**Desktop automatic screwdriving machine with its own screw feeder**

**Need**
- Municipal water utilities refit the radio modules of their meters in small workshops. Closing them by hand is slow and the torque varies.
- They buy by open tender, and check each figure below at acceptance.

**The job**
- Drive M3 x 8 pan head screws, fed automatically, at 0.3 to 1.0 N m.
- Hold four modules at a time. Each is 101.7 x 43.7 x 25 mm with 6 mm corner radii. A 6 mm lead with a bare end leaves one short side, 7 mm above the underside.
- Take other work up to 100 mm above the work table.
- Travel: 300 x 300 mm in plan, 150 mm upright.
- Payload: 8 kg on the table; 5 kg of tooling on the upright travel.
- One screw every 3 s at holes 50 mm apart, repeating within 0.1 mm.
- Tell a seated screw from a failed one.

**Where it stands**
- A bench place 1,000 mm wide and 800 mm deep, under a shelf 1,000 mm up.
- 55 kg at most, feeder included; two people carry it in.
- 230 V, 300 W, and workshop air at 6 bar.
- Fine dust from opened housings.

**Safety and upkeep**
- Electrics to EN 60204-1, emergency stop to EN ISO 13850.
- Workshop staff must be able to take the screwdriving unit off in 10 minutes with hand tools.

**Price and making**
- 200 machines a year, at a tender price of EUR 9,000 at most.
- The maker is a small machine builder. No dedicated tool may cost more than EUR 3,000.
- Two fitters assemble everything, without measuring machines.

**Design reasoning**

**What three seconds leave**

An M3 x 8 screw needs 16 turns, or 0.96 s at 1,000 rpm. About 2 s remain for everything else. If the head fetched each screw from a pick-up point 300 mm away, two trips at 500 mm/s and an extra dip would add nearly 2 s. So the feeder blows each screw through a hose while the head moves. The hose is about 2 m long and the head is off the work for about 0.8 s, so the screw must average 2.5 m/s.

**Table one way, head the other**

A bridge travelling over a fixed table would move beam, posts, drive and loaded head, about 18 kg, and would need guiding on both sides. I move the table front to back and the head left to right on a fixed gantry. The loaded table is about 12 kg and the loaded head about 10 kg. The screw's push then always lands at the same depth in the machine, between the two bars that carry the table's bed.

**Belts in plan, a screw upright**

At 500 mm/s a 10 mm lead screw would turn at 3,000 rpm, where a stepper has little torque left. A 20-tooth pulley of 3 mm pitch gives 60 mm a turn, so the motor runs at 500 rpm. There 0.7 N m on a 9.55 mm radius pulls 73 N. After some 10 N of friction the table accelerates at about 5 m/s². The price ceiling also favours belts and steppers without encoders over servos. X and Y share motor, idler, end blocks and two 12 mm profile rails.

Upright, the slide and 5 kg of tooling weigh 58 N. On the same pulley that takes 0.55 of the 0.7 N m merely to hold. A ball screw of 10 mm lead gives 170 N from 0.3 N m at 250 mm/s. It can run back under load, so the motor has a 1 N m power-off brake; the load needs about 0.1.

**Keeping dust off the belts**

The table's carriage rises through the deck on a 20 mm neck in a 24 mm slot. A raised cover spans the slot, and the saddle's cheeks pass around it. On the beam, two ears reach past the upper and lower edges of a front cover.

**A frame that squares itself**

The fitters can't measure squareness, so pins set it. Posts and bed bars meet the 10 mm base sides on a round and a diamond pin each, and the beam meets the posts on 4 mm dowels. The X, Y and Z rails lie in milled seats against datum edges.

The posts are 20 x 80 mm aluminium with a cable duct milled inside, which leaves 44,000 mm⁴ against sideways bending. Over 270 mm free height, with both ends held stiffly, the pair gives 24EI/L³ = 3,700 N/mm, so the belt's 70 N sways the beam by 0.02 mm.

**Holding and pushing the screw**

Bit and screw must share one line, so a slanted 6.1 mm bore joins the nose's straight 6.2 mm bore at 30 degrees. The screw is about 10.4 mm long and can't turn over in it. Two sprung jaws hold the head in a 60 degree funnel with 4.5 mm of shank showing, and the bit pushes them apart.

A 16 mm cylinder at 3.5 bar pushes with 70 N. To soften that, a spring between rod and driver gives 19 N as fitted and about 45 N at its 12 mm stop. Those 12 mm take the screw's 8 mm and 3.5 mm of overtravel. The screwdriver is bought, with a clutch from 0.2 to 1.6 N m. A screw counts as good only if the depth switch closes before the clutch trips.

**Out of the heap, one at a time**

A vibrating bowl would need its spiral tuned by hand. Instead, two lifting plates of 30 mm stroke pass screws up between fixed steps and onto a vibrating track. Shanks hang in a 3.4 mm slot, a brush sweeps off riders, and a shuttle carries one screw 15 mm to the blow port. The shuttle moves only while a light barrier sees a queue. The feeder is a separate box, which also splits the carrying load.

**What 200 a year allows**

Moulds exceed the tool limit. Most structural pieces are milled or sawn 6061-T6, and covers are laser-cut sheet, folded where needed. The beam and the head's body are sawn from extruded 6063-T6; each needs its own extrusion die, which I expect to fit the limit. Nose, jaws, track, gate block and shuttle are 42CrMo4, which can be hardened where screws rub. Fixture plate and nests are phenolic laminate, which mills easily and is kind to plastic housings.

**Power, hoses and stopping**

The 24 V supply gives 8.8 A. Three drives at 1.8 A, controls at 0.8 A and valves, brake and feeder at 1.5 A need 7.7 A. Four leads and two air tubes reach the head through a drag chain on the beam; the feed hose makes its own loop through a ring sensor.

The stop button's two contacts open a safety relay. It cuts the drives, the brake and valve supply and the screwdriver's mains, and a dump valve vents the cylinders. Only the start button resets it, and the controller must not take that same press as a start.

**Building and repair**

Electrics go on the floor first, then sides, bed bars and the finished Y bed, then cross bars and deck. The left post, the beam with its X axis and the right post follow, then head, driver set and panels. The nut block is tightened after the ball screw's supports, so the ball nut finds its own place.

Each idler's axle is pressed in through two bearings. A turned spacer carries the estimated 2.1 kN from one inner ring to the other, past the balls: 125 MPa on 17 mm². For repair, the driver set hangs on four screws and two dowels.

**Check**

The model below still lacks five things named here: guard, return spring, position sensor, filter mats and the stop button's yellow ground. It can't be released without them.

- Travel: met, 300 x 300 x 150 mm. The bit covers 287 x 287 mm of the 290 mm table.
- Torque: met, 0.2 to 1.6 N m.
- Four modules: met, with 0.3 mm play in each pocket.
- Work height: met, 145 mm clear under the head. Screws can't be seated lower than about 30 mm above the table, so low work needs a raised fixture.
- Payload: the drives carry 8 and 5 kg by calculation; the load test is to be done.
- Cycle: about 2.2 s by calculation; to be tested with the real hose.
- Repeatability: to be tested. A lost step goes unseen until the next homing.
- Seated or failed: missed. Depth switch and clutch signal judge it, but a screw that stands slightly proud may still pass. A position sensor on the driver slide must replace the switch; its limit has to be worked out from the work's height tolerance.
- Bench place: met, but to be checked again with the guard. Without the guard, the machine is about 750 mm wide, and up to 880 where the hose bows out at the left end of travel; about 690 deep and 905 high. Swung right over, the feeder's lid would reach 864 mm from the machine's front, 64 mm too far. So a stop plate behind the hinge checks it upright, where the hinge holds it.
- Mass: 44 kg estimated, perhaps 50, without the guard, which may then weigh only 5 kg; to be weighed with it.
- Supplies: about 280 W estimated; to be tested. Air is met, since the driver's cylinder needs 3.5 bar.
- Dust: missed, and still to be tested; covers and block wipers are the only seals. The fan and the open slots in the rear panel let dust in to the electrics, so they need filter mats first.
- EN 60204-1 and EN ISO 13850: missed, and the electrics are still to be tested. The red stop button needs a yellow ground on the white console. With the air vented, the 0.6 kg driver can sink onto the work, or onto a hand. A return spring on the piston rod, from which the driver hangs, must hold it up. Its force has to be worked out; the cylinder's 70 N leave 25 N for it above the cushion's 45 N. Nothing fences the moving table, so it needs fixed screens and a front door whose switch opens both channels of the safety relay. They must fit the bench place and the 55 kg, and each opening costs a homing. With the drives cut, 10 N of friction take 0.6 s to stop the 12 kg table from 500 mm/s; the door must keep a hand out for that long.
- Driver set off in 10 minutes: to be timed.
- Price and tool limit: not costed. Belts, open-loop steppers, shared axis pieces and sheet covers serve them.

Two chores remain. Idler spacers must be faced to each lot of pulleys, whose shoulders lie 8.5 mm apart, and cut sheet edges need breaking before powder coating.

design.py (build123d, millimetres) builds the pieces and their assembly, and ends with product, the parts list, where each made piece names the folder of its shop programs. Its other words: bodies: what moves as one, the first standing still; joins: how the copies of a body hold; joints: a tree, each at 0 in the pose drawn; stops: copies that meet at the end of a range; loops: pins that close a linkage; couples: gears, screws, belts and cables; followers: pushed along until they touch; springs: their two ends; cables: drawn only; order: each copy with the way it comes from, and how far; show: about six seconds of the product at work; carries: the load of its use; yearly: how many are made in a year; spec: the ratings, loads, sizes and flows of such a product; drives: what moves each axis; tools: tool points with their payload; unit: two parts of one bought reducer or screw; tolerances: datums, sizes and fits that matter, by piece. Part 1 of 5:

FILE: design.py
"""Benchtop three-axis screwdriving robot with a blow feeder for M3 x 8 pan head screws."""

from functools import cache
from math import cos, pi, radians, sin, tan

from build123d import *


def grid(xs, ys):
    return [(x, y) for x in xs for y in ys]


def corners(x, y):
    return grid((-x, x), (-y, y))


def shifted(points, x, y):
    return [(a + x, b + y) for a, b in points]


def polar(radius, angle):
    return radius * cos(radians(angle)), radius * sin(radians(angle))


def rail_holes(length, middle=0):
    return [middle + RAIL_PITCH * (k + 0.5) - length / 2 for k in range(length // RAIL_PITCH)]


# ---- Threads and holes, by nominal size; M8 is the fine thread of the ball screw
PITCH = {3: 0.5, 4: 0.7, 5: 0.8, 6: 1, 8: 1}
CLEARANCE = {3: 3.4, 4: 4.5, 5: 5.5, 6: 6.6}
COUNTERBORE = {3: 6.2, 4: 7.5, 5: 9.5, 6: 11}
DRILL_POINT = 118
LEAD_IN = 0.4
SHEET = 1.5
DOWEL_IN, DOWEL_PRESS, DOWEL_PLAY = 7, 0.02, 0.02  # depth and interference of the pressed end, play of the other
DOWEL_L, DIAMOND_LAND, DIAMOND_W = 16, 1, 4  # in the frame the second pin of each pair is a diamond pin, which takes up 0.1 of their distance either way
CLINCH = {3: (4.2, 6.3, 1.5), 4: (5.4, 7.9, 2)}  # self-clinching nuts: hole, body and height
BEARING_PRESS = 0.01
NECK_THREAD, GROMMET_SEAT, FOOT_WEB, MODULE_FLANGE = 10, 16, 4, 3

# ---- Base
BASE_W, BASE_D = 430, 580
FLOOR_Z, FLOOR_T, FLOOR_FRONT = 14, 2, -269.5
FLOOR_TOP = FLOOR_Z + FLOOR_T
DECK_TOP, DECK_T, DECK_FRONT = 168, 5, -214
DECK_Z = DECK_TOP - DECK_T
SIDE_T = 10
SIDE_X = (BASE_W - SIDE_T) / 2
REAR_Y = BASE_D / 2 - SHEET
CREASE_Z, SLOPE = 40, 60
CONSOLE_LAP_Y, CONSOLE_FOOT_Y = -197, -279
CONSOLE_SCREWS = grid((-202, -101, 0, 101, 202), [-205])
BAR, BED_BAR_W, BED_BAR_DOWELS = 20, 30, grid((-10, 10), [0])
DECK_BAR_YS, BED_BAR_YS = (-188, 278), (-90, 140)
BAR_HOLE_XS, BED_HOLE_XS, BED_DOWEL_XS = (-185, -70, 70, 185), (-53, 53), (-45.5, 45.5)
FLOOR_SCREW_YS, REAR_SCREW_ZS = (-240, -70, 100, 230), (40, 125)
FEET = grid((-199, 199), (-215, 262))
DECK_SLOT = (384, 24)  # under the Y cover

# ---- Console: x, and the distance up the slope from the crease
STOP_AT, START_AT, LOAD_AT, SCREEN_AT = (-175, 72), (-123, 72), (156, 72), (18, 75)
BEZEL, GLASS, SCREEN_BODY = (130, 134, 5), (88, 86), 110
GLASS_RISE = 4
SCREEN_SCREWS = corners(60, 45)

# ---- Electrics on the floor (x, y) and in the rear panel (x, z)
SUPPLY_AT, SUPPLY_HOLES = (-140, 130), corners(25, 75)
DRIVER_SUPPLY_AT, DRIVER_SUPPLY_HOLES = (-140, -110), [(0, -80), (0, 80)]
DRIVES_AT, DRIVE_HOLES = grid([135], (-150, -40, 70)), [(-56, 0), (56, 0)]
CONTROLLER_AT, CONTROLLER_HOLES = (0, -130), [(0, -75), (0, 75)]
SAFETY_AT, SAFETY_HOLES = (-5, 70), [(0, -55), (0, 55)]
BOARD_AT, BOARD, BOARD_HOLES, STANDOFF = (138, 205), (120, 80, 1.6), corners(55, 35), 12
SOCKETS = {"supply": (-53, -18), "relay": (-53, 12), "controller": (2.5, -33), "fan": (29, -33), "relay supply": (39, -33),
           "start": (-35, 33), "valve": (-25, 33), "brake": (-15, 33), "feeder": (22.5, 33),
           **{f"{axis} drive": (53, 16 * k - 18) for k, axis in enumerate("zxy")}}  # on the board
EARTH_STUDS, LUG_T = grid((-130, -110, -90, -70), [258]), 0.8
CONSOLE_STUD, REAR_STUD = (-90, CONSOLE_FOOT_Y), (-35, 40)
INLET_AT, INLET_HOLES = (-140, 85), [(-20, 0), (20, 0)]
FAN_AT, FAN_T, FAN_HOLES = (105, 85), 15, corners(25, 25)
GLAND_AT = (158, 62)

# ---- MGN12 guides, NEMA 23 motors and the 3M belt
RAIL_W, RAIL_PITCH, RAIL_SEAT = 12, 25, 3.5
SHOULDER_W, SHOULDER_H = 2.5, 2  # the datum edge that is left standing beside each milled rail seat
GUIDE_H, GUIDE_HOLES, GUIDE_SPAN = 13, corners(7.5, 10), 22
MOTOR_W, MOTOR_L, MOTOR_FLANGE, MOTOR_PILOT, MOTOR_HOLES = 57, 56, 5, 38.1, corners(23.57, 23.57)
MOTOR_SEAT, MOTOR_SOCKET, SHAFT_D, SHAFT_FLAT = 38.2, 48, 8, 3.5
PULLEY_TEETH, BELT_PITCH, BELT_W, BELT_T, PULLEY_R = 20, 3, 15, 1.3, 9.2
PULLEY_Z, PULLEY_H, PULLEY_HUB, PULLEY_RIM, PULLEY_SCREW_Z = 0.5, 18.5, 6.5, 11.5, -2.5

# ---- Home switch, a slotted light barrier, from its beam; a pin breaks the beam 3 before the end of the range
SWITCH_T, SWITCH_HOLES, SWITCH_LEAD = 6, grid((-9.5, 9.5), [-8.5]), (0, -8)
TARGET_D, TARGET_L, TARGET_IN = 3, 20, 5

# ---- Belt axis, alike in X and Y: x along the travel, z up from the rail seat
STROKE = 300
RAIL_L, RAIL_Y = 400, 35
RAIL_SCREWS = grid(rail_holes(RAIL_L), (-RAIL_Y, RAIL_Y))
BED_L, BED_W, BED_T = 440, 120, 8
MOTOR_X, MOTOR_WINDOW, IDLER_X = 184, 63, -180
FORK_W, FORK_LEG, FORK_SINK, FORK_LOCK_X, TENSION_Z = 18, 5, 3, 19, 10
END_X, END_T, END_W, END_H, END_SEAT = 210, 10, 74, 39, 33
END_SCREW_YS, COVER_SCREW_YS = (-17, 17), (-29.5, 29.5)
TOE_L, TOE_H, TOE_SIDES = 10, 5, (13, 25.5)
END_SCREWS, TOE_SCREWS = (grid((-x, x), END_SCREW_YS) for x in (END_X, END_X - (END_T + TOE_L) / 2))
BUFFER_AT, SWITCH_AT = (29, 22), (-25, 21)
BUFFER_L, HORN_L = 14, 10  # past its range a carriage meets the buffer after 1 and the horn after 5; the buffer takes 4 J, the loaded table brings 1.9
CARRIAGE_L, CARRIAGE_W, CARRIAGE_TOP, CARRIAGE_FACE, CARRIAGE_SEAT = 80, 104, 37, 46, 30
TUNNEL_W, TUNNEL_TOP = 38, 31
GUIDES = corners(GUIDE_SPAN, RAIL_Y)
GUIDE_SCREWS = [p for at in GUIDES for p in shifted(GUIDE_HOLES, *at)]
ANCHOR_X, ANCHOR_L, ANCHOR_T, ANCHOR_Z, ANCHOR_SEAT = 2, 36, 8, 2, 34
ANCHOR_Y = PULLEY_R + BELT_T
ANCHOR_SCREWS, CLAMP_SCREWS, CLAMP_T = grid((-11, 11), [ANCHOR_T / 2]), grid((-5, 5), [21.5]), 4

# ---- Y axis, table and fixture
Y_MID, Y_BED_Z, TABLE_Y = 50, 123, 32
BED_SCREWS = grid([y - Y_MID for y in BED_BAR_YS], BED_HOLE_XS)
BED_DOWELS = grid([BED_BAR_YS[1] - Y_MID], BED_DOWEL_XS)
NECK_SCREWS, NECK_DOWELS = grid((-21, 21), [0]), grid((-9, 9), [0])
SADDLE_L, SADDLE_W, SADDLE_H, SADDLE_FLOOR, SADDLE_CHEEK = 70, 116, 49, 8, 10
TABLE_SCREWS, TABLE_DOWELS = corners(27.5, 53), grid([0], (-53, 53))
TABLE, TABLE_T, TABLE_SINK = 290, 10, 5.5
TABLE_GRID = grid((-135, -90, -45, 0, 45, 90, 135), (-135, -90, 90, 135)) + grid((-135, 135), (-45, 0, 45))
Y_COVER_W, Y_COVER_L, Y_COVER_H, Y_COVER_T, Y_COVER_MID = 92, 424, 19, 2, 52
Y_BLOCK, Y_BLOCK_SCREWS, Y_COVER_SCREWS = (80, 10, 12), grid((-16, 16), [0]), grid((-28, 28), [5])
FIXTURE_W, FIXTURE_T, FIXTURE_XS = 212, 15, (-130, 98)
FIXTURE_SCREWS, FIXTURE_DOWELS, FIXTURE_SINK = grid((-90, -45), (-90, 90)), grid([-67.5], (-90, 90)), 7
TRAY, TRAY_X = (58, 128), -88
NEST_L, NEST_PITCH, NEST_H, NEST_BACK_H, NEST_FLOOR, NEST_X = 120, 52, 23, 30, 4, 33
NEST_WALL, NEST_WINDOW_W, NEST_WINDOW_ZS = 10, 10, (5, 17)
NEST_YS, NEST_SCREWS = [NEST_PITCH * (k - 1.5) for k in range(4)], grid((-30, 35), [0])

# ---- Gantry: holes in the posts are (y, z)
POST_T, POST_D, POST_Y, POST_Z, GANTRY_TOP = 20, 80, 170, 44, 540
POST_OUT = BASE_W / 2 + POST_T
POST_SCREWS, POST_DOWELS, POST_SINK = grid((212, 240), (58, 148)), grid([226], (75, 131)), 9.5
DUCT_Y, DUCT_Z, DUCT_W, DUCT_DEPTH, BUSHING_D = 190, 125, 24, 14, 32
BRANCH_W = 20  # of the duct, at the middle of the beam
POST_COVER_ZS, POST_COVER_T, POST_COVER_SCREWS = (169, 418), 1, grid([6], (214, 385))
X_BED_Y, X_MID_Z, HEAD_X = 212, 473, 23
BEAM_H, BEAM_D, BEAM_WALL, BEAM_BOSS = 120, 38, 4, 14.5
BEAM_TOP = GANTRY_TOP - SHEET - X_MID_Z
BEAM_PORTS, BEAM_PINS = grid((-47, 58), (-7, -30)), grid((-35, 46), [-BED_T / 2])
BEAM_SCREWS, BEAM_DOWELS = ([(X_BED_Y - depth, X_MID_Z + height) for height, depth in holes] for holes in (BEAM_PORTS, BEAM_PINS))
ROOF_SCREWS, ROOF_LIP, BEAM_COVER_T = grid((-190, 0, 190), [243]), 10, 3
EAR_Y, EAR_W = 45.5, 13
EAR_SCREWS, EAR_DOWELS = corners(8, EAR_Y), grid([0], (-EAR_Y, EAR_Y))
RING_AT, RING_H, RING_SEAT, RING_HOLES = (-240, 179), 21, 15, [(10, -5), (21, -5)]
VALVE_AT, VALVE_T, VALVE_HOLES, VALVE_PORTS = (215, 470), 16, [(-3, -17), (8, 17)], grid([8], (-9, 9))
VALVE_LEAD_Z = 508
REGULATOR_AT, REGULATOR_SCREWS, BRACKET_T = (261, 200, 376), grid((-12, 12), [18]), 3

# ---- Drag chain: the heading of each link from the fixed end
CHAIN_PITCH, CHAIN_H, CHAIN_W, CHAIN_X, CHAIN_Y, CHAIN_BAR = 35, 22, 36, 186, 218, 2
CHAIN_HEADINGS = [180] * 9 + [135, 90, 45, -5, -5, -5, 0]
CHAIN_LYING = 7  # so many links never leave the beam
CHAIN_HOLE_XS = (11, 24)
CHAIN_PINS = [(CHAIN_X + sum(polar(CHAIN_PITCH, a)[0] for a in CHAIN_HEADINGS[:k]), CHAIN_Y,
               GANTRY_TOP + CHAIN_H / 2 + sum(polar(CHAIN_PITCH, a)[1] for a in CHAIN_HEADINGS[:k])) for k in range(len(CHAIN_HEADINGS))]
CHAIN_FOOT_SCREWS = [(CHAIN_X - x, CHAIN_Y) for x in CHAIN_HOLE_XS]

# ---- Z unit: x and y from the ball screw, z from the middle of the raised carriage
Z_STROKE, Z_LEAD = 150, 10
Z_SCREW_Y, Z_HOME = 126, 580
Z_W, Z_WALL, Z_BACK, Z_SEAT, Z_FRONT = 86, 6, 40, 33, -29
Z_BOTTOM, Z_TOP, Z_FOOT_T, Z_CAP_T, Z_COVER_T = -197, 185, 8, 2, 3
Z_END_SCREWS, Z_COVER_SCREWS = grid((-40, 40), (-12, 20)), grid((-40, 40), (-192, -8, 175))
Z_SLOT_W, Z_SLOT_TOP, Z_STRIP_SCREW = 9, 160, (0, Z_BOTTOM - Z_FOOT_T / 2)
Z_RAIL_L, Z_RAIL_X, Z_RAIL_MID = 250, 22, -71
Z_RAIL_SCREWS = grid((-Z_RAIL_X, Z_RAIL_X), rail_holes(Z_RAIL_L, Z_RAIL_MID))
Z_GUIDES = corners(Z_RAIL_X, GUIDE_SPAN)
Z_GUIDE_SCREWS = [(x + b, z + a) for x, z in Z_GUIDES for a, b in GUIDE_HOLES]
Z_PLATE_Y, SLIDE_T, SLIDE_SINK = 14, 6, 3.2
NUT_D, NUT_SEAT, NUT_L, NUT_FLANGE, NUT_HOLES = 24, 24.1, 38.5, 10, [polar(16, a) for a in (30, 150, 210, 330)]  # SFS1210 ball nut
NUT_BLOCK_FRONT, NUT_BLOCK_SCREWS, NUT_BLOCK_SINK = -15, corners(27, 22), 9.5
RIB_X, RIB_W, RIB_FRONT = 17, 7, -33
RIB_SCREWS, RIB_DOWELS, RIB_SINK = corners(RIB_X, 32), [(-RIB_X, 12), (RIB_X, -12)], 4.2
THRUST_Z, THRUST_T, THRUST_BEARING, RETAINER_T = 55, 18, (8, 22, 7), 3
THRUST_PROUD = 0.2  # the retainer bears on the outer rings, clear of the block
THRUST_TOP = THRUST_Z + THRUST_T + THRUST_PROUD
SPACER_BORE, SPACER_D, SPACER_L = 8.2, 12, 4
RETAINER_HOLES, Z_BUFFER_X, Z_TARGET_X = [polar(15, 45 + 90 * k) for k in range(4)], 28, 24.5
TAIL_BEARING, IDLER_BEARING = (8, 16, 5), (5, 11, 5)
IDLER_BORE, IDLER_LAND = 9.5, 6.9  # shims and spacer bear only on the inner rings of the 685 bearings
IDLER_SPACER_BORE, IDLER_SPACER_L = 5.1, PULLEY_H - 2 * IDLER_BEARING[2]
IDLER_SPACER_END = [(IDLER_LAND, 0), (IDLER_LAND, 1), (IDLER_BORE - 0.5, 2)]  # diameter and distance from either end
TAIL_PLAY, TAIL_FLOAT, Z_FOOT_DOWELS = 0.02, 0.5, grid((-39, 39), [36])  # the tail bearing slides in its seat
COUPLING_Z, COUPLING_SCREW_ZS = 100, (-8, 8)
Z_MOTOR_Z, Z_MOTOR_PLATE_T, Z_MOUNT_XS = 127, 10, (-12, 12)
THRUST_DOWEL_XS, Z_MOTOR_DOWEL_XS = (-26, 26), (-5, 5)
BRAKE_D, BRAKE_L = 50, 34
Z_LEAD_HOLE, Z_PLUG_NOTCH = (24, 100), (30, 20)
SHELF_X, SHELF_SCREWS = -22, grid((-12, 12), [-20])
SHELF_Z = CHAIN_PINS[-1][2] - CHAIN_H / 2 - Z_HOME
SHELF_HOLES = [(CHAIN_PINS[-1][0] + x - HEAD_X - SHELF_X, CHAIN_Y - Z_SCREW_Y - Z_BACK) for x in CHAIN_HOLE_XS]

# ---- Driver set: x and y from the bit, z as in the Z unit
BIT_X, TOOL_FACE, TOOL_T, TOOL_W, TOOL_ZS = -8, 35, 8, 62, (-124, 56)
BIT_Y = RIB_FRONT - 2 * TOOL_T - TOOL_FACE
SLIDE_PLATE_ZS, TOOL_SCREWS, TOOL_DOWELS = (-60, 40), grid((-18.5, 18.5), (-54, -6)), [(-17, -42), (17, 20)]  # the set comes off whole by four screws
FEED_STROKE = 60
DRIVER_RAIL_L, DRIVER_RAIL_MID, DRIVER_GUIDE_ZS = 150, -38.5, (0, -36)
DRIVER_RAIL_SCREWS = grid([0], [DRIVER_RAIL_MID + RAIL_PITCH * k for k in (-2.5, -0.5, 0.5, 2.5)])
DRIVER_GUIDE_SCREWS = [(b, z + a) for z in DRIVER_GUIDE_ZS for a, b in GUIDE_HOLES]
DRIVER_D, COLLAR_W, COLLAR_ZS, COLLAR_GAP, COLLAR_FRONT = 28, 42, (13, 33), 1, -19
LEVER_W, LEVER_ZS, LEVER_PAD_D, LEVER_PAD_Z = 8, (73, 141), 13, 105
COLLAR_SCREWS = grid((-17.5, 17.5), (18, 28))
CYLINDER_AT, CYLINDER_Z, CYLINDER_BRACKET_T, CYLINDER_PORT_ZS, REED_ZS = (30, 14), 51, 8, (13, 118), (40, 98)
CYLINDER_BRACKET_XS = (-7, 3)
ARM_ZS, COUPLER_Z, COUPLER_D, COUPLER_L, GUIDE_PIN_D = (-28, -20), 14, 12, 10, 9
CUSHION_TRAVEL, COUPLER_THREADS = 12, (11.5, 16.5)  # the cushion takes up the screw's 8 and 3.5 of overtravel
GUIDE_PIN_L = COUPLER_Z - ARM_ZS[1] - CUSHION_TRAVEL
CUSHION = {"wire": 1.3, "outer": 12, "active_coils": 11, "free_length": 43, "fitted_length": COUPLER_Z - ARM_ZS[1]}  # 19 N as fitted, 45 N at the stop
NOSE_BRACKET_W, NOSE_BRACKET_T, NOSE_BRACKET_XS, NOSE_REGISTER = 22, 10, (-6, 6), 1.5
BIT_TIP = -116
DEPTH_SWITCH_AT, DEPTH_SWITCH_H, DEPTH_SWITCH_BOSS = (-18.5, -112), 12, 7  # its face meets the lower guide block when the screw is seated

# ---- Nose: z from its shoulder
SCREW_BORE, SHANK_SLOT = 6.2, 3.4  # for an M3 pan head of 5.6
NECK_D, NECK_PLAY, NECK_L, NOSE_L, NOSE_CORE, NOSE_HALF, NOSE_TURN = 11, 0.04, 17, 32, 6, 8, 30
INLET_ANGLE, INLET_MEET, INLET_L = 30, -26, 28
JAW_PIVOT, JAW_W, JAW_TIP, JAW_TAIL, JAW_SPRING_Z, SPRING_POCKET = (11, -29), 10, -47, -14.5, -18, 0.8
JAW_BORE, JAW_SEAT_Z, JAW_FUNNEL, JAW_GAP = 6.6, -42.7, 60, 0.06  # the head hangs in the funnel with 4.5 of the shank standing out
JAW_SPRING = {"wire": 0.35, "outer": 3.6, "active_coils": 5, "free_length": 8, "fitted_length": 5.8}
SPIGOT_D, SPIGOT_L, SPIGOT_NECK, SOCKET_D, SOCKET_L = 8, 7, (10.5, 5), 15, 17
HOSE_D, HOSE_SEAT, COLLET_D, COLLET_L, JAW_PIN_SEAT = 8, 3, 12.5, 9, 1.99

# ---- Feeder case: from the middle of the top of its base plate; panel places are (x, z)
FEEDER_AT, FEEDER_W, FEEDER_D, FEEDER_ZS, FEEDER_BASE_T = (399, 40, 30), 188, 350, (-12, 188.5), 10
LID_TOP = FEEDER_ZS[1] + SHEET
FEEDER_FEET, FEEDER_END_SCREWS, FEEDER_SIDE_SCREWS = corners(70, 158), grid((-55, 55), [-5]), grid((-166, 166), (10, 170))
POWER_AT, TIMER_AT, GAUGE_AT, DIAL_AT = (-75, 150), (-11, 154), (57, 150), (-75, 92)
FUSE_AT, TEST_AT, THROTTLE_AT, KNOB_AT = (-75, 57), (-75, 34), (57, 92), (57, 31)
FEEDER_SOCKET_AT, AIR_INLET_AT, AIR_OUTLET_AT, HOSE_OUT_Z = (-55, 22), (76, 30), (-55, 50), 40
TIMER_WINDOW, TIMER_WINDOW_AT, COUPLER_FLATS = (20, 11), (2, 2.5), 21
HANDLE_Y, HANDLE_W, HANDLE_H = -95, 80, 28
HINGE_OFF, HINGE_T, HINGE_SCREW_XS, HINGE_REACH, LID_OPEN = 4.5, 2, (-20, 20), 16, 90  # swung right over, the lid would pass the bench place
LID_STOP_W, LID_STOP_T, LID_STOP_ZS, LID_STOP_GAP = 100, 4, (-23, 24), (64, -5)  # z from the hinge's pin; the gap clears the hinge
HINGE_Y, HINGE_Z = FEEDER_D / 2 + HINGE_OFF, LID_TOP + HINGE_T

# ---- Feeder works
HOPPER_Y, HOPPER_W, HOPPER_H, HOPPER_WALL_T, HOPPER_FOOT_XS = -40, 120, 182, 6, (-70, 73)
CHUTE_AT, CHUTE_SLOPE, CHUTE_L, CHUTE_FLANGE, CHUTE_SCREWS = (-0.6, 105), 35, 109, 14, grid((-15, -89), [-9])
STEP_T, STEP_PITCH, STEP_BEVEL, LIFT_STROKE = 6, 6.6, 5.5, 30
RETURN_W, RETURN_TOP = 29, 137.5  # behind the steps, what the brush sweeps off slides back into the bin
STEP_W, STEP_Y = HOPPER_W - RETURN_W, HOPPER_Y - RETURN_W / 2
STEP_XS = [STEP_T / 2 + STEP_PITCH * k for k in range(4)]
FIXED_H, FIXED_SCREW_ZS = 30, (5, 14)
FIXED_STEPS = [(STEP_XS[1], 97), (STEP_XS[3], 114)]  # (x, z)
FENCE_XS, FENCE_ZS, FENCE_SCREWS = (40.6, 56.6), (139, 179), grid([53.5], (146, 164))
LIFT_HS, LIFT_SCREW_YS, YOKE_Z, YOKE_T = (39, 56), (-30, 30), 57, 8
LIFT_W = STEP_W - 1
LIFT_CYLINDER_W, LIFT_CYLINDER_HOLES, LIFT_PORT_ZS = 29, [(-10, -10), (10, 10)], (8, 46)
TRACK_X, TRACK_TOP, TRACK_H, TRACK_L, TRACK_SIDES, TRACK_VEE, TRACK_SLOT = 33.6, 138, 20, 220, (-7, 18), 6, 13
TRACK_SCREWS, TRACK_STOP_Y, TRACK_COVER_Y, TRACK_COVER_T = grid([11.5], (50, 100)), -103, 19, 2
LIGHT_Z, LIGHT_NOTCH = -2.2, (4, 3)  # the track sensor's beam crosses the hanging heads, through a notch
BARRIER_X, BARRIER_GAP, BARRIER_T, BARRIER_HOLES = 38, 40, 10, grid((-24, 24), [40])
VIBRATOR_SIDES, VIBRATOR_HOLES = (-6, 30), grid([12], (5, 95))
BRUSH_D, BRUSH_L, BRUSH_OUT, BRUSH_MOTOR_HOLES = 32, 22, 8.5, [(-8.5, 0), (8.5, 0)]
BRUSH_Z = TRACK_TOP - 0.5 + BRUSH_D / 2  # 0.3 above a hanging head and 0.5 below the track cover
GATE_Y, GATE_XS, GATE_D, GATE_H, GATE_STROKE, GATE_SCREW_Y, GATE_CAP_T = 111, (-8, 30), 18, 28, 15, 6.2, 5
GATE_GROOVE, GATE_FLOOR, GATE_SLOT, GATE_SLOT_FLOOR = (3, 11.5), -3.5, 3.2, 0.5 - TRACK_SLOT
SHUTTLE_PLAY, SHUTTLE_BACK, SHUTTLE_LUG = 0.05, -32, 4
GATE_SCREWS, GATE_CAP_SCREWS = grid((-3, 25), [-24]), grid((-3, 25), [14.8])
GATE_ROD, GATE_CYLINDER_T, GATE_CYLINDER_HOLES = (-36, 10.5, 4.5), 15, grid((-10, -40), [-13])
GATE_PORTS = grid((-45.5, -10), [0])
STAND_T, STAND_XS, STAND_FOOT_XS, STAND_SET = 10, (-40, 34), (-30, 20), 2  # the stand is set up or down to the track in its slots
STAND_SCREWS = grid((-18, 8), [BAR / 2 - TRACK_TOP])
FEEDER_DECK_T = 2
MANIFOLD_AT, MANIFOLD_HOLES = (-50, 73), [(0, -38), (0, 38)]
TERMINALS_AT, TERMINAL_HOLES = (-55, 132), [(-26, 0), (26, 0)]
DUMP_VALVE_AT, DUMP_VALVE_HOLES = (78, 75), [(0, -30), (0, 30)]
VIBRATOR_DRIVE_AT, VIBRATOR_DRIVE_HOLES = (55, -52), [(0, -40), (0, 40)]

# ---- Hole patterns and faces that follow from the sizes above
DECK_BARS, BED_BARS = grid(DECK_BAR_YS, [DECK_Z - BAR / 2]), grid(BED_BAR_YS, [Y_BED_Z - BED_T - BAR / 2])
BARS, BAR_DOWELS = DECK_BARS + BED_BARS, [p for at in BED_BARS for p in shifted(BED_BAR_DOWELS, *at)]
MODULE_SCREWS = [*shifted(DRIVER_SUPPLY_HOLES, *DRIVER_SUPPLY_AT), *shifted(CONTROLLER_HOLES, *CONTROLLER_AT), *shifted(SAFETY_HOLES, *SAFETY_AT),
                 *(p for at in DRIVES_AT for p in shifted(DRIVE_HOLES, *at))]
Y_BLOCK_YS = [Y_COVER_MID + way * (Y_COVER_L / 2 - Y_COVER_T - Y_BLOCK[1] / 2) for way in (-1, 1)]
Y_BLOCK_HOLES = [p for y in Y_BLOCK_YS for p in shifted(Y_BLOCK_SCREWS, 0, y)]
NEST_HOLES = [p for y in NEST_YS for p in shifted(NEST_SCREWS, NEST_X, y)]
Z_MOUNT_SCREWS = grid(Z_MOUNT_XS, (THRUST_Z + THRUST_T / 2, Z_MOTOR_Z - Z_MOTOR_PLATE_T / 2))
THRUST_DOWELS, Z_MOTOR_DOWELS = grid(THRUST_DOWEL_XS, [THRUST_Z + THRUST_T / 2]), grid(Z_MOTOR_DOWEL_XS, [Z_MOTOR_Z - Z_MOTOR_PLATE_T / 2])
TOOL_BRACKET_SCREWS = grid([CYLINDER_AT[0] + x for x in CYLINDER_BRACKET_XS], [CYLINDER_Z - CYLINDER_BRACKET_T / 2]) + grid(NOSE_BRACKET_XS, [TOOL_ZS[0] + NOSE_BRACKET_T / 2])
HANDLE_SCREWS = grid((-HANDLE_W / 2, HANDLE_W / 2), [HANDLE_Y])
LID_HINGE_SCREWS, CASE_HINGE_SCREWS = grid(HINGE_SCREW_XS, [HINGE_Y - HINGE_REACH]), grid(HINGE_SCREW_XS, [HINGE_Z - HINGE_REACH])
HOSE_OUT_AT = (TRACK_X + GATE_STROKE, HOSE_OUT_Z)
HOPPER_WALL_YS = [HOPPER_Y + way * (HOPPER_W + HOPPER_WALL_T) / 2 for way in (-1, 1)]
HOPPER_BACK = HOPPER_WALL_YS[1] + HOPPER_WALL_T / 2
BARRIER_AT = (BARRIER_X, HOPPER_BACK + BARRIER_T / 2, TRACK_TOP + LIGHT_Z)
HOPPER_FOOT_SCREWS = grid(HOPPER_FOOT_XS, HOPPER_WALL_YS)
STEP_SCREWS = [(x, z + rise) for x, z in FIXED_STEPS for rise in FIXED_SCREW_ZS]
STAND_FEET = grid(STAND_FOOT_XS, [GATE_D - BAR / 2])
GATE_CYLINDER_SCREWS = shifted(GATE_CYLINDER_HOLES, GATE_ROD[0], GATE_ROD[2])
WORKS_SCREWS = shifted(LIFT_CYLINDER_HOLES, STEP_XS[1], STEP_Y) + shifted(VIBRATOR_HOLES, TRACK_X, 0) + shifted(STAND_FEET, TRACK_X, GATE_Y)
FEEDER_MODULE_SCREWS = [*shifted(MANIFOLD_HOLES, *MANIFOLD_AT), *shifted(TERMINAL_HOLES, *TERMINALS_AT),
                        *shifted(DUMP_VALVE_HOLES, *DUMP_VALVE_AT), *shifted(VIBRATOR_DRIVE_HOLES, *VIBRATOR_DRIVE_AT)]
END_SWITCH, Z_SWITCH = Pos(END_T / 2, *SWITCH_AT) * Rot(0, 90, 0), Pos(Z_TARGET_X, 0) * Rot(180, 0, 90)
PANEL = Pos(0, -BASE_D / 2, CREASE_Z) * Rot(SLOPE, 0, 0)
INLET = Pos(0, 0, INLET_MEET) * Rot(INLET_ANGLE, 0, 0) * Pos(0, 0, INLET_L)
INLET_LIP, INLET_RUN = (INLET * Pos(0, -NOSE_CORE)).position, tan(radians(INLET_ANGLE))
NOSE_OUTLINE = [(NOSE_HALF, 0), (INLET.position.Y - INLET.position.Z / INLET_RUN, 0), (INLET_LIP.Y, INLET_LIP.Z),
                (-NOSE_HALF, INLET_LIP.Z + (INLET_LIP.Y + NOSE_HALF) / INLET_RUN), (-NOSE_HALF, -NOSE_L), (NOSE_HALF, -NOSE_L)]
LIFT_PORTS = [Pos(-LIFT_CYLINDER_W / 2, 0, z) * Rot(0, -90, swivel) for z, swivel in zip(LIFT_PORT_ZS, (45, 90))]
SHUTTLE_PORTS = [Pos(*at, GATE_CYLINDER_T / 2) * Rot(0, 0, -90) for at in GATE_PORTS]
CHUTE = Pos(CHUTE_AT[0], HOPPER_Y, CHUTE_AT[1]) * Rot(0, CHUTE_SLOPE, 0)
CHUTE_HOLES = [tuple((CHUTE * Pos(x, 0, z)).position)[::2] for x, z in CHUTE_SCREWS]


# ======== Features that the pieces share

CUT = Mode.SUBTRACT


def on(face, level, points):
    """Seats on the face that looks along "+x", "-y" ... at that level; the points give the two other coordinates."""
    k = "xyz".index(face[1])
    normal = [int(face[0] + "1") * (i == k) for i in range(3)]
    return [Plane((*p[:k], level, *p[k:]), z_dir=normal).location for p in points]


def block(xs, ys, zs, mode=Mode.ADD, radius=0, along=Axis.Z):
    """A pad or pocket between limits; a single number is a width about the origin. Its edges along one axis may be rounded."""
    spans = [sorted(s) if isinstance(s, tuple) else (-s / 2, s / 2) for s in (xs, ys, zs)]
    box = Solid.make_box(*(b - a for a, b in spans), Plane(tuple(a for a, _ in spans)))
    add(box.fillet(radius, box.edges().filter_by(along)) if radius else box, mode=mode)


def turned(profile, seats=(Location(),), mode=Mode.ADD):
    """Revolves a profile of (radius, z), closed along the axis, at each seat."""
    points = dict.fromkeys([(0, profile[0][1]), *profile, (0, profile[-1][1])])
    with Locations(*seats):
        add(Solid.revolve(Face(Wire.make_polygon([(r, 0, z) for r, z in points])), 360, Axis.Z), mode=mode)


def rod(d, z0, z1, seats=(Location(),), mode=Mode.ADD):
    turned([(d / 2, z0), (d / 2, z1)], seats, mode)


def drill_end(d, depth, blind):
    return [(d / 2, -depth), (0, -depth - blind * d / 2 / tan(radians(DRILL_POINT / 2)))]


def drilled(seats, d, depth, blind=False):
    turned([(d / 2, 0), *drill_end(d, depth, blind)], seats, CUT)


def reamed(seats, d, depth, blind=False):
    """A fitted hole with a lead-in; a blind one is drilled on past the reamer."""
    pilot = round(d - 0.2, 1)
    end = [(pilot / 2, -depth), *drill_end(pilot, depth + 1, True)] if blind else []
    turned([(d / 2 + LEAD_IN, 0), (d / 2, -LEAD_IN), (d / 2, -depth), *end], seats, CUT)


def tapped(seats, m, depth, blind=False):
    """A thread; a blind one is drilled three pitches deeper."""
    core = m - PITCH[m]
    end = [(core / 2, -depth), *drill_end(core, depth + 3 * PITCH[m], True)] if blind else []
    turned([(m / 2, 0), (m / 2, -depth), *end], seats, CUT)


def cleared(seats, m, depth, sink=0):
    """A clearance hole, counterbored if the head is sunk."""
    head = [(COUNTERBORE[m] / 2, 0), (COUNTERBORE[m] / 2, -sink)] if sink else []
    turned([*head, (CLEARANCE[m] / 2, -sink), (CLEARANCE[m] / 2, -depth)], seats, CUT)


def countersunk(seats, m, depth):
    """For an ISO 10642 head of 2.24 d."""
    r = CLEARANCE[m] / 2
    turned([(1.12 * m, 0), (r, r - 1.12 * m), (r, -depth)], seats, CUT)


def target_seat(seats):
    """For the pin that breaks a home switch's beam."""
    reamed(seats, TARGET_D - DOWEL_PRESS, TARGET_IN, blind=True)


def switch_seat(switch, depth):
    """A home switch's screws, and the ways for its lead and for the pin."""
    tapped([switch * Pos(at) for at in SWITCH_HOLES], 3, depth)
    drilled([switch * Pos(SWITCH_LEAD)], CLEARANCE[3], depth)
    drilled([switch], CLEARANCE[4], depth)


def folded(plane, points, t):
    """The section of a folded sheet: the points run anticlockwise along its outside; the inner radius is one thickness."""
    outer = [Vector(p) for p in points]
    normals = [Vector(0, 0, 1).cross(b - a).normalized() for a, b in zip(outer, outer[1:])]
    inner = [p + (a + b) * (t / (1 + a.dot(b))) for p, a, b in zip(outer, normals[:1] + normals, normals + normals[-1:])]
    section = Face(Wire.make_polygon(outer + inner[::-1]))
    for skin, radius in ((outer, 2 * t), (inner, t)):
        section = section.fillet_2d(radius, [section.vertices().sort_by_distance(p)[0] for p in skin[1:-1]])
    return plane * section


def hexagon(flats, z0, z1):
    outline = Wire.make_polygon([(*polar(flats / 2 / cos(pi / 6), 60 * k), z0) for k in range(6)])
    extrude(Face(outline), z1 - z0, dir=(0, 0, 1))


# ======== Base

def make_base_side():
    gap = SHEET + 0.3
    front, crease = gap - BASE_D / 2, CREASE_Z - gap * tan(radians((90 - SLOPE) / 2))
    top = front + (DECK_Z - crease) / tan(radians(SLOPE))
    with BuildPart() as side:
        with BuildSketch(Plane.YZ) as outline:
            Polygon((front, FLOOR_TOP), (REAR_Y, FLOOR_TOP), (REAR_Y, DECK_Z), (top, DECK_Z), (front, crease), align=None)
            fillet(outline.vertices().group_by(Axis.X)[0], 3)
        extrude(amount=SIDE_T / 2, both=True)
        cleared(on("+x", SIDE_T / 2, BARS), 6, SIDE_T)
        tapped(on("+x", SIDE_T / 2, POST_SCREWS), 6, SIDE_T)
        drilled(on("+x", SIDE_T / 2, POST_DOWELS + BAR_DOWELS), 5 - DOWEL_PRESS, SIDE_T)
        drilled(on("+x", SIDE_T / 2, [(DUCT_Y, DUCT_Z)]), BUSHING_D, SIDE_T)
        tapped(on("-z", FLOOR_TOP, grid([0], (CONSOLE_FOOT_Y, *FLOOR_SCREW_YS))), 4, 10, blind=True)
        tapped(on("+y", REAR_Y, grid([0], REAR_SCREW_ZS)), 4, 10, blind=True)
    return side.part


def make_cross_bar():
    half = BASE_W / 2 - SIDE_T
    with BuildPart() as bar:
        Box(2 * half, BAR, BAR)
        tapped(on("+x", half, [(0, 0)]) + on("-x", -half, [(0, 0)]), 6, 12, blind=True)
        tapped(on("+z", BAR / 2, grid(BAR_HOLE_XS, [0])), 4, 10, blind=True)
    return bar.part


def make_bed_bar():
    half = BASE_W / 2 - SIDE_T
    with BuildPart() as bar:
        Box(2 * half, BED_BAR_W, BAR)
        tapped(on("+x", half, [(0, 0)]) + on("-x", -half, [(0, 0)]), 6, 12, blind=True)
        reamed(on("+x", half, BED_BAR_DOWELS) + on("-x", -half, BED_BAR_DOWELS), 5 + DOWEL_PLAY, DOWEL_IN, blind=True)
        tapped(on("+z", BAR / 2, grid((BAR_HOLE_XS[0], *BED_HOLE_XS), [0])), 4, 10, blind=True)
        reamed(on("+z", BAR / 2, grid(BED_DOWEL_XS, [0])), 4 - DOWEL_PRESS, DOWEL_IN, blind=True)
    return bar.part


def make_floor():
    with BuildPart() as floor:
        block(BASE_W, (FLOOR_FRONT, REAR_Y - 0.3), (0, FLOOR_T), radius=2)
        cleared(on("+z", FLOOR_T, grid((-SIDE_X, SIDE_X), FLOOR_SCREW_YS) + shifted(SUPPLY_HOLES, *SUPPLY_AT)), 4, FLOOR_T)
        drilled(on("+z", FLOOR_T, FEET + MODULE_SCREWS), CLINCH[4][0], FLOOR_T)
        drilled(on("+z", FLOOR_T, shifted(BOARD_HOLES, *BOARD_AT)), CLINCH[3][0], FLOOR_T)
        drilled(on("+z", FLOOR_T, EARTH_STUDS), 4, FLOOR_T)
    return floor.part


def make_deck():
    with BuildPart() as deck:
        with BuildSketch():
            with Locations((0, DECK_FRONT)):
                Rectangle(BASE_W, BASE_D / 2 - DECK_FRONT, align=(Align.CENTER, Align.MIN))
            with Locations((0, Y_MID)):
                RectangleRounded(DECK_SLOT[1], DECK_SLOT[0], 8, mode=CUT)
        extrude(amount=DECK_T)
        block(BASE_W, (DECK_FRONT, CONSOLE_LAP_Y + 0.5), (DECK_T - SHEET, DECK_T), CUT)  # the console lies flush in this rebate
        tapped(on("+z", DECK_T, CONSOLE_SCREWS + Y_BLOCK_HOLES), 3, DECK_T)
        countersunk(on("+z", DECK_T, grid(BAR_HOLE_XS, DECK_BAR_YS)), 4, DECK_T)
    return deck.part


def make_console():
    front, bottom = -BASE_D / 2, FLOOR_TOP - SHEET
    top = front + (DECK_TOP - CREASE_Z) / tan(radians(SLOPE))
    outline = [(CONSOLE_LAP_Y, DECK_TOP), (top, DECK_TOP), (front, CREASE_Z), (front, bottom), (FLOOR_FRONT - 0.5, bottom)]
    with BuildPart() as console:
        extrude(folded(Plane.YZ, outline, SHEET), BASE_W / 2, both=True)
        with BuildSketch(Plane(PANEL)):
            for at, d in ((STOP_AT, 22.3), (START_AT, 19.3), (LOAD_AT, 12.3)):
                with Locations(at):
                    Circle(d / 2)
            with Locations(SCREEN_AT):
                RectangleRounded(SCREEN_BODY + 1, SCREEN_BODY + 1, 1)
                with Locations(*SCREEN_SCREWS):
                    Circle(CLEARANCE[3] / 2)
        extrude(amount=-SHEET, mode=CUT)
        drilled(on("+z", DECK_TOP, CONSOLE_SCREWS), 3.8, SHEET)
        drilled(on("-z", bottom, grid((-SIDE_X, SIDE_X), [CONSOLE_FOOT_Y])), 5.2, SHEET)
        drilled(on("-z", bottom, [CONSOLE_STUD]), 4, SHEET)
    return console.part


def make_rear_panel():
    with BuildPart() as panel:
        with BuildSketch(Plane.XZ):
            with Locations((0, FLOOR_Z)):
                RectangleRounded(BASE_W, DECK_Z - FLOOR_Z - 0.3, 2, align=(Align.CENTER, Align.MIN))
            with Locations(INLET_AT):
                RectangleRounded(28, 48, 1, mode=CUT)
            with Locations(GLAND_AT):
                Circle(6.15, mode=CUT)
            with Locations(FAN_AT, (-65, FAN_AT[1]), (0, FAN_AT[1])), GridLocations(7, 0, 6, 1):
                SlotOverall(48, 4, rotation=90, mode=CUT)
        extrude(amount=-SHEET)
        cleared(on("+y", SHEET, grid((-SIDE_X, SIDE_X), REAR_SCREW_ZS) + shifted(FAN_HOLES, *FAN_AT)), 4, SHEET)
        drilled(on("+y", SHEET, shifted(INLET_HOLES, *INLET_AT)), CLINCH[3][0], SHEET)
        drilled(on("+y", SHEET, [REAR_STUD]), 4, SHEET)
    return panel.part


def make_interface_board():
    with BuildPart() as board:
        block(BOARD[0], BOARD[1], (0, BOARD[2]))
        drilled(on("+z", BOARD[2], BOARD_HOLES), 3.2, BOARD[2])
    return board.part


# ======== Belt axes

def axis_seats():
    """The seats of rails, motor, idler and end blocks, alike in the Y bed and the beam."""
    with Locations(*grid([0], [way * (RAIL_Y - (RAIL_W + SHOULDER_W) / 2) for way in (-1, 1)])):
        block(RAIL_L, SHOULDER_W, (0, SHOULDER_H))
    block((-BED_L, IDLER_X + 35), FORK_W + 0.2, (-FORK_SINK, 0), CUT, radius=5.5)  # guides the idler's fork
    tapped(on("+z", 0, RAIL_SCREWS), 3, BED_T)
    tapped(on("+z", 0, shifted(MOTOR_HOLES, MOTOR_X, 0) + END_SCREWS + TOE_SCREWS + [(IDLER_X + FORK_LOCK_X, 0)]), 4, BED_T)
    reamed(on("-z", -BED_T, [(MOTOR_X, 0)]), MOTOR_SEAT, BED_T)  # NEMA 23 pilot


def make_y_bed():
    with BuildPart() as bed:
        block(BED_L, BED_W, (-BED_T, 0))
        axis_seats()
        cleared(on("+z", 0, BED_SCREWS), 4, BED_T)
        reamed(on("-z", -BED_T, BED_DOWELS[:1]), 4 + DOWEL_PLAY, BED_T)  # a hole and a slot locate it on the rear bar's dowels
        with BuildSketch(), Locations(BED_DOWELS[1]):
            SlotCenterToCenter(1, 4 + DOWEL_PLAY, rotation=90)
        extrude(amount=-BED_T, mode=CUT)
    return bed.part


def make_beam():
    with BuildPart() as beam:
        with BuildSketch(Plane.YZ) as section:
            with Locations((BEAM_TOP - BEAM_H / 2, -BEAM_D / 2)):
                Rectangle(BEAM_H, BEAM_D)
            fillet(section.vertices().group_by(Axis.Y)[0], 1)
            with BuildSketch(mode=CUT) as hollow:  # leaves a screw boss in each corner
                with Locations((BEAM_TOP - BEAM_H / 2, -BEAM_D / 2)):
                    Rectangle(BEAM_H - 2 * BEAM_WALL, BEAM_D - 2 * BEAM_BOSS)
                with Locations((BEAM_TOP - BEAM_H / 2, -BED_T)):
                    Rectangle(BEAM_H - 2 * BEAM_BOSS, BEAM_D - BED_T - BEAM_WALL, align=(Align.CENTER, Align.MAX))
                fillet(hollow.vertices(), 3)
        extrude(amount=BASE_W / 2, both=True)
        axis_seats()
        block((MOTOR_X - MOTOR_WINDOW / 2, BASE_W), MOTOR_WINDOW, (-BEAM_D, BEAM_WALL - BEAM_D), CUT, radius=5.5)  # motor window
        tapped(on("+x", BASE_W / 2, BEAM_PORTS) + on("-x", -BASE_W / 2, BEAM_PORTS), 5, 11, blind=True)
        reamed(on("+x", BASE_W / 2, BEAM_PINS) + on("-x", -BASE_W / 2, BEAM_PINS), 4 - DOWEL_PRESS, DOWEL_IN, blind=True)
        tapped(on("+y", BEAM_TOP, [(x, X_BED_Y - y) for x, y in ROOF_SCREWS + CHAIN_FOOT_SCREWS]), 3, 6, blind=True)
    return beam.part


def make_end_block():
    face = END_T / 2
    with BuildPart() as end:
        block(END_T, END_W, (0, END_H))
        block((face, face + HORN_L), 12, (TUNNEL_TOP + 1, END_H))  # hard stop
        for way in (-1, 1):
            block((face, face + TOE_L), tuple(way * y for y in TOE_SIDES), (0, TOE_H))  # toes against tipping
        cleared(on("+z", END_H, grid([0], END_SCREW_YS)), 4, END_H, sink=END_H - END_SEAT)
        cleared(on("+z", TOE_H, grid([face + TOE_L / 2], END_SCREW_YS)), 4, TOE_H)
        tapped(on("+z", END_H, grid([0], COVER_SCREW_YS)), 3, 7, blind=True)
        tapped(on("+x", face, [BUFFER_AT]), 4, END_T)
        switch_seat(END_SWITCH, END_T)
        cleared(on("+x", face, [(0, TENSION_Z)]), 4, END_T)
    return end.part


def make_idler_fork():
    roof = PULLEY_Z + PULLEY_H + 0.6
    with BuildPart() as fork:
        block((-22, 7), FORK_W, (-FORK_SINK, roof + FORK_LEG))
        block((-13, 7), FORK_W, (0, roof), CUT)
        block((7, FORK_LOCK_X + 8), FORK_W, (-FORK_SINK, 0))
        with BuildSketch(), Locations((FORK_LOCK_X, 0)):
            SlotCenterToCenter(5, CLEARANCE[4])
        extrude(amount=-FORK_SINK, mode=CUT)
        reamed(on("-z", -FORK_SINK, [(0, 0)]), 5 - DOWEL_PRESS, FORK_SINK + roof + FORK_LEG)
        tapped(on("-x", -22, [(0, TENSION_Z)]), 4, 9)
    return fork.part


def make_idler_spacer():
    """Takes the axle's press force past the balls; its collar keeps it in line in the idler until the axle is in."""
    end = [(d / 2, z) for d, z in IDLER_SPACER_END]
    with BuildPart() as spacer:
        turned(end + [(r, IDLER_SPACER_L - z) for r, z in reversed(end)])
        drilled(on("-z", 0, [(0, 0)]), IDLER_SPACER_BORE, IDLER_SPACER_L)
    return spacer.part


def carriage_bridge():
    """Stands on four guide blocks and bridges the belt."""
    block(CARRIAGE_L, CARRIAGE_W, (GUIDE_H, CARRIAGE_TOP))
    block(CARRIAGE_L, TUNNEL_W, (GUIDE_H, TUNNEL_TOP), CUT)


def carriage_holes():
    cleared(on("+z", CARRIAGE_FACE, GUIDE_SCREWS), 3, CARRIAGE_FACE, sink=CARRIAGE_FACE - CARRIAGE_SEAT)
    cleared(on("+z", CARRIAGE_TOP, shifted(ANCHOR_SCREWS, ANCHOR_X, ANCHOR_Y)), 3, CARRIAGE_TOP - TUNNEL_TOP, sink=CARRIAGE_TOP - ANCHOR_SEAT)
    drilled(on("-y", -CARRIAGE_W / 2, shifted(CLAMP_SCREWS, ANCHOR_X, 0)), 4.5, (CARRIAGE_W - TUNNEL_W) / 2)  # key holes to the belt clamp
    target_seat(on("-x", -CARRIAGE_L / 2, [SWITCH_AT]))


def make_x_carriage():
    with BuildPart() as carriage:
        carriage_bridge()
        with Locations((0, -EAR_Y), (0, EAR_Y)):
            block(CARRIAGE_L, EAR_W, (CARRIAGE_TOP, CARRIAGE_FACE))
        carriage_holes()
        tapped(on("+z", CARRIAGE_FACE, EAR_SCREWS), 4, 11, blind=True)
        reamed(on("+z", CARRIAGE_FACE, EAR_DOWELS), 4 - DOWEL_PRESS, DOWEL_IN, blind=True)
    return carriage.part


def make_y_carriage():
    with BuildPart() as carriage:
        carriage_bridge()
        block(60, DECK_SLOT[1] - 4, (CARRIAGE_TOP, CARRIAGE_FACE), radius=3)
        carriage_holes()
        tapped(on("+z", CARRIAGE_FACE, NECK_SCREWS), 5, CARRIAGE_FACE - TUNNEL_TOP)
        reamed(on("+z", CARRIAGE_FACE, NECK_DOWELS), 4 - DOWEL_PRESS, DOWEL_IN, blind=True)
    return carriage.part


def make_belt_anchor():
    with BuildPart() as anchor:
        block(ANCHOR_L, (0, ANCHOR_T), (ANCHOR_Z, TUNNEL_TOP))
        tapped(on("+z", TUNNEL_TOP, ANCHOR_SCREWS), 3, 6, blind=True)
        tapped(on("-y", 0, CLAMP_SCREWS), 3, ANCHOR_T)
    return anchor.part


def make_belt_clamp():
    top = TUNNEL_TOP - 0.5
    with BuildPart() as clamp:
        block(ANCHOR_L, (-CLAMP_T, 0), (ANCHOR_Z, top))
        block(ANCHOR_L, (0, BELT_T), (top - 1.5, top))  # heel
        with Locations((-ANCHOR_L / 2, 0), (ANCHOR_L / 2, 0)):  # clear of the pulleys' rims at the hard stops
            block(2 * BELT_PITCH, 2 * CLAMP_T, (PULLEY_Z + PULLEY_H - 1.5, 2 * top), CUT, radius=1.6, along=Axis.Y)
        with BuildSketch(Plane.XZ), Locations((0, ANCHOR_Z)), GridLocations(BELT_PITCH, 0, ANCHOR_L // BELT_PITCH, 1):
            SlotOverall(2 * BELT_W + 3, 1.9, rotation=90)  # grooves for six HTD 3M teeth of each end of the belt
        extrude(amount=1.2, mode=CUT)
        cleared(on("-y", -CLAMP_T, CLAMP_SCREWS), 3, CLAMP_T)
    return clamp.part

# ======== Table

def make_saddle():
    with BuildPart() as saddle:
        block(SADDLE_L, SADDLE_W, (0, SADDLE_H))
        block(SADDLE_L, SADDLE_W - 2 * SADDLE_CHEEK, (SADDLE_FLOOR, SADDLE_H), CUT)
        cleared(on("-z", 0, NECK_SCREWS), 5, SADDLE_FLOOR)
        reamed(on("-z", 0, NECK_DOWELS), 4 + DOWEL_PLAY, SADDLE_FLOOR)
        tapped(on("+z", SADDLE_H, TABLE_SCREWS), 5, 13, blind=True)
        reamed(on("+z", SADDLE_H, TABLE_DOWELS), 5 - DOWEL_PRESS, DOWEL_IN, blind=True)
    return saddle.part


def make_table():
    with BuildPart() as table:
        block(TABLE, TABLE, (0, TABLE_T), radius=2)
        tapped(on("+z", TABLE_T, TABLE_GRID), 5, TABLE_T)
        cleared(on("+z", TABLE_T, TABLE_SCREWS), 5, TABLE_T, sink=TABLE_SINK)
        reamed(on("-z", 0, TABLE_DOWELS), 5 + DOWEL_PLAY, TABLE_T)
        reamed(on("+z", TABLE_T, FIXTURE_DOWELS), 5 - DOWEL_PRESS, TABLE_T)
    return table.part


def make_fixture_plate():
    with BuildPart() as plate:
        block(FIXTURE_XS, FIXTURE_W, (0, FIXTURE_T), radius=3)
        with BuildSketch(Plane.XY.offset(FIXTURE_T)), Locations((TRAY_X, 0)):
            RectangleRounded(*TRAY, 9)
        extrude(amount=-11, mode=CUT)
        cleared(on("+z", FIXTURE_T, FIXTURE_SCREWS), 5, FIXTURE_T, sink=FIXTURE_SINK)
        reamed(on("-z", 0, FIXTURE_DOWELS[:1]), 5 + DOWEL_PLAY, FIXTURE_T)  # a hole and a slot locate it on the table's dowels
        with BuildSketch(), Locations(FIXTURE_DOWELS[1]):
            SlotCenterToCenter(2, 5 + DOWEL_PLAY, rotation=90)
        extrude(amount=FIXTURE_T, mode=CUT)
        tapped(on("+z", FIXTURE_T, NEST_HOLES), 4, FIXTURE_T)
    return plate.part


def make_nest():
    half, width = NEST_L / 2, NEST_PITCH - 0.4
    with BuildPart() as nest:
        block(NEST_L, width, (0, NEST_H))
        block((half - 8, half), 40, (NEST_H, NEST_BACK_H))  # back stop
        block((NEST_WALL - half, half - 8), 44, (NEST_FLOOR, NEST_H), CUT, radius=5.5)
        with Locations((-half, -width / 2), (-half, width / 2)):
            Cylinder(6, 2 * NEST_H, mode=CUT)  # finger flutes
        block((-half, NEST_WALL - half), 14, (NEST_H - 3, NEST_H), CUT)
        block((-half, NEST_WALL - half), NEST_WINDOW_W, NEST_WINDOW_ZS, CUT, radius=2.2, along=Axis.X)  # window for the work's lead
        countersunk(on("+z", NEST_FLOOR, NEST_SCREWS), 4, NEST_FLOOR)
    return nest.part


def make_y_cover():
    w, l, h, relief = Y_COVER_W / 2, Y_COVER_L / 2, Y_COVER_H, 2 * Y_COVER_T
    with BuildPart() as cover:
        extrude(folded(Plane.XZ, [(w, h - 9), (w, h), (-w, h), (-w, h - 9)], Y_COVER_T), l - relief - 0.6, both=True)
        extrude(folded(Plane.YZ, [(l, 0.5), (l, h), (-l, h), (-l, 0.5)], Y_COVER_T), w - relief - 0.6, both=True)
        drilled(on("-y", -l, Y_COVER_SCREWS) + on("+y", l, Y_COVER_SCREWS), 3.8, Y_COVER_T)
    return cover.part


def make_y_cover_block():
    width, depth, height = Y_BLOCK
    with BuildPart() as support:
        block(width, depth, (0, height))
        cleared(on("+z", height, Y_BLOCK_SCREWS), 3, height)
        tapped(on("+y", depth / 2, Y_COVER_SCREWS), 3, depth)
    return support.part


# ======== Gantry

@cache
def post():
    """The right-hand post before its fittings' holes; x runs outward from its inner face."""
    with BuildPart() as upright:
        block((0, POST_T), (POST_Y, POST_Y + POST_D), (POST_Z, GANTRY_TOP))
        duct = (DUCT_Y - DUCT_W / 2, DUCT_Y + DUCT_W / 2)
        block((0, DUCT_DEPTH), duct, (DUCT_Z - 15, GANTRY_TOP + 20), CUT, radius=8, along=Axis.X)  # cable duct
        cleared(on("+x", POST_T, POST_SCREWS), 6, POST_T, sink=POST_SINK)
        cleared(on("+x", POST_T, BEAM_SCREWS), 5, POST_T, sink=POST_SINK)
        reamed(on("-x", 0, POST_DOWELS), 5 + DOWEL_PLAY, POST_T)
        reamed(on("-x", 0, BEAM_DOWELS), 4 + DOWEL_PLAY, DOWEL_IN, blind=True)
        tapped(on("-y", POST_Y, POST_COVER_SCREWS), 3, duct[0] - POST_Y)
        tapped(on("+y", POST_Y + POST_D, POST_COVER_SCREWS), 3, 6, blind=True)
    return upright.part


def make_right_post():
    blank = post()
    with BuildPart() as upright:
        add(blank)
        with Locations((0, 0, X_MID_Z)):  # the X motor's lead comes in from behind
            block((0, DUCT_DEPTH), (DUCT_Y, POST_Y + POST_D), BRANCH_W, CUT)
        tapped(on("+x", POST_T, shifted(VALVE_HOLES, *VALVE_AT)), 3, 6, blind=True)
        tapped(on("+x", POST_T, shifted(REGULATOR_SCREWS, *REGULATOR_AT[1:])), 4, POST_T)
        drilled(on("+x", POST_T, [(DUCT_Y, VALVE_LEAD_Z - 2)]), 11, POST_T - DUCT_DEPTH)
    return upright.part


def make_left_post():
    blank = mirror(post(), Plane.YZ)
    with BuildPart() as upright:
        add(blank)
        tapped(on("+z", GANTRY_TOP, shifted(RING_HOLES, RING_AT[0] + BASE_W / 2, RING_AT[1])), 3, 6, blind=True)
        with Locations((0, X_BED_Y - TENSION_Z, X_MID_Z)):  # room for the tension screw's head
            block((-DUCT_DEPTH, 0), BRANCH_W, BRANCH_W, CUT, radius=8, along=Axis.X)
        drilled(on("-x", -POST_T, [(X_BED_Y - TENSION_Z, X_MID_Z)]), 7, POST_T - DUCT_DEPTH)  # key hole for the belt tension
    return upright.part
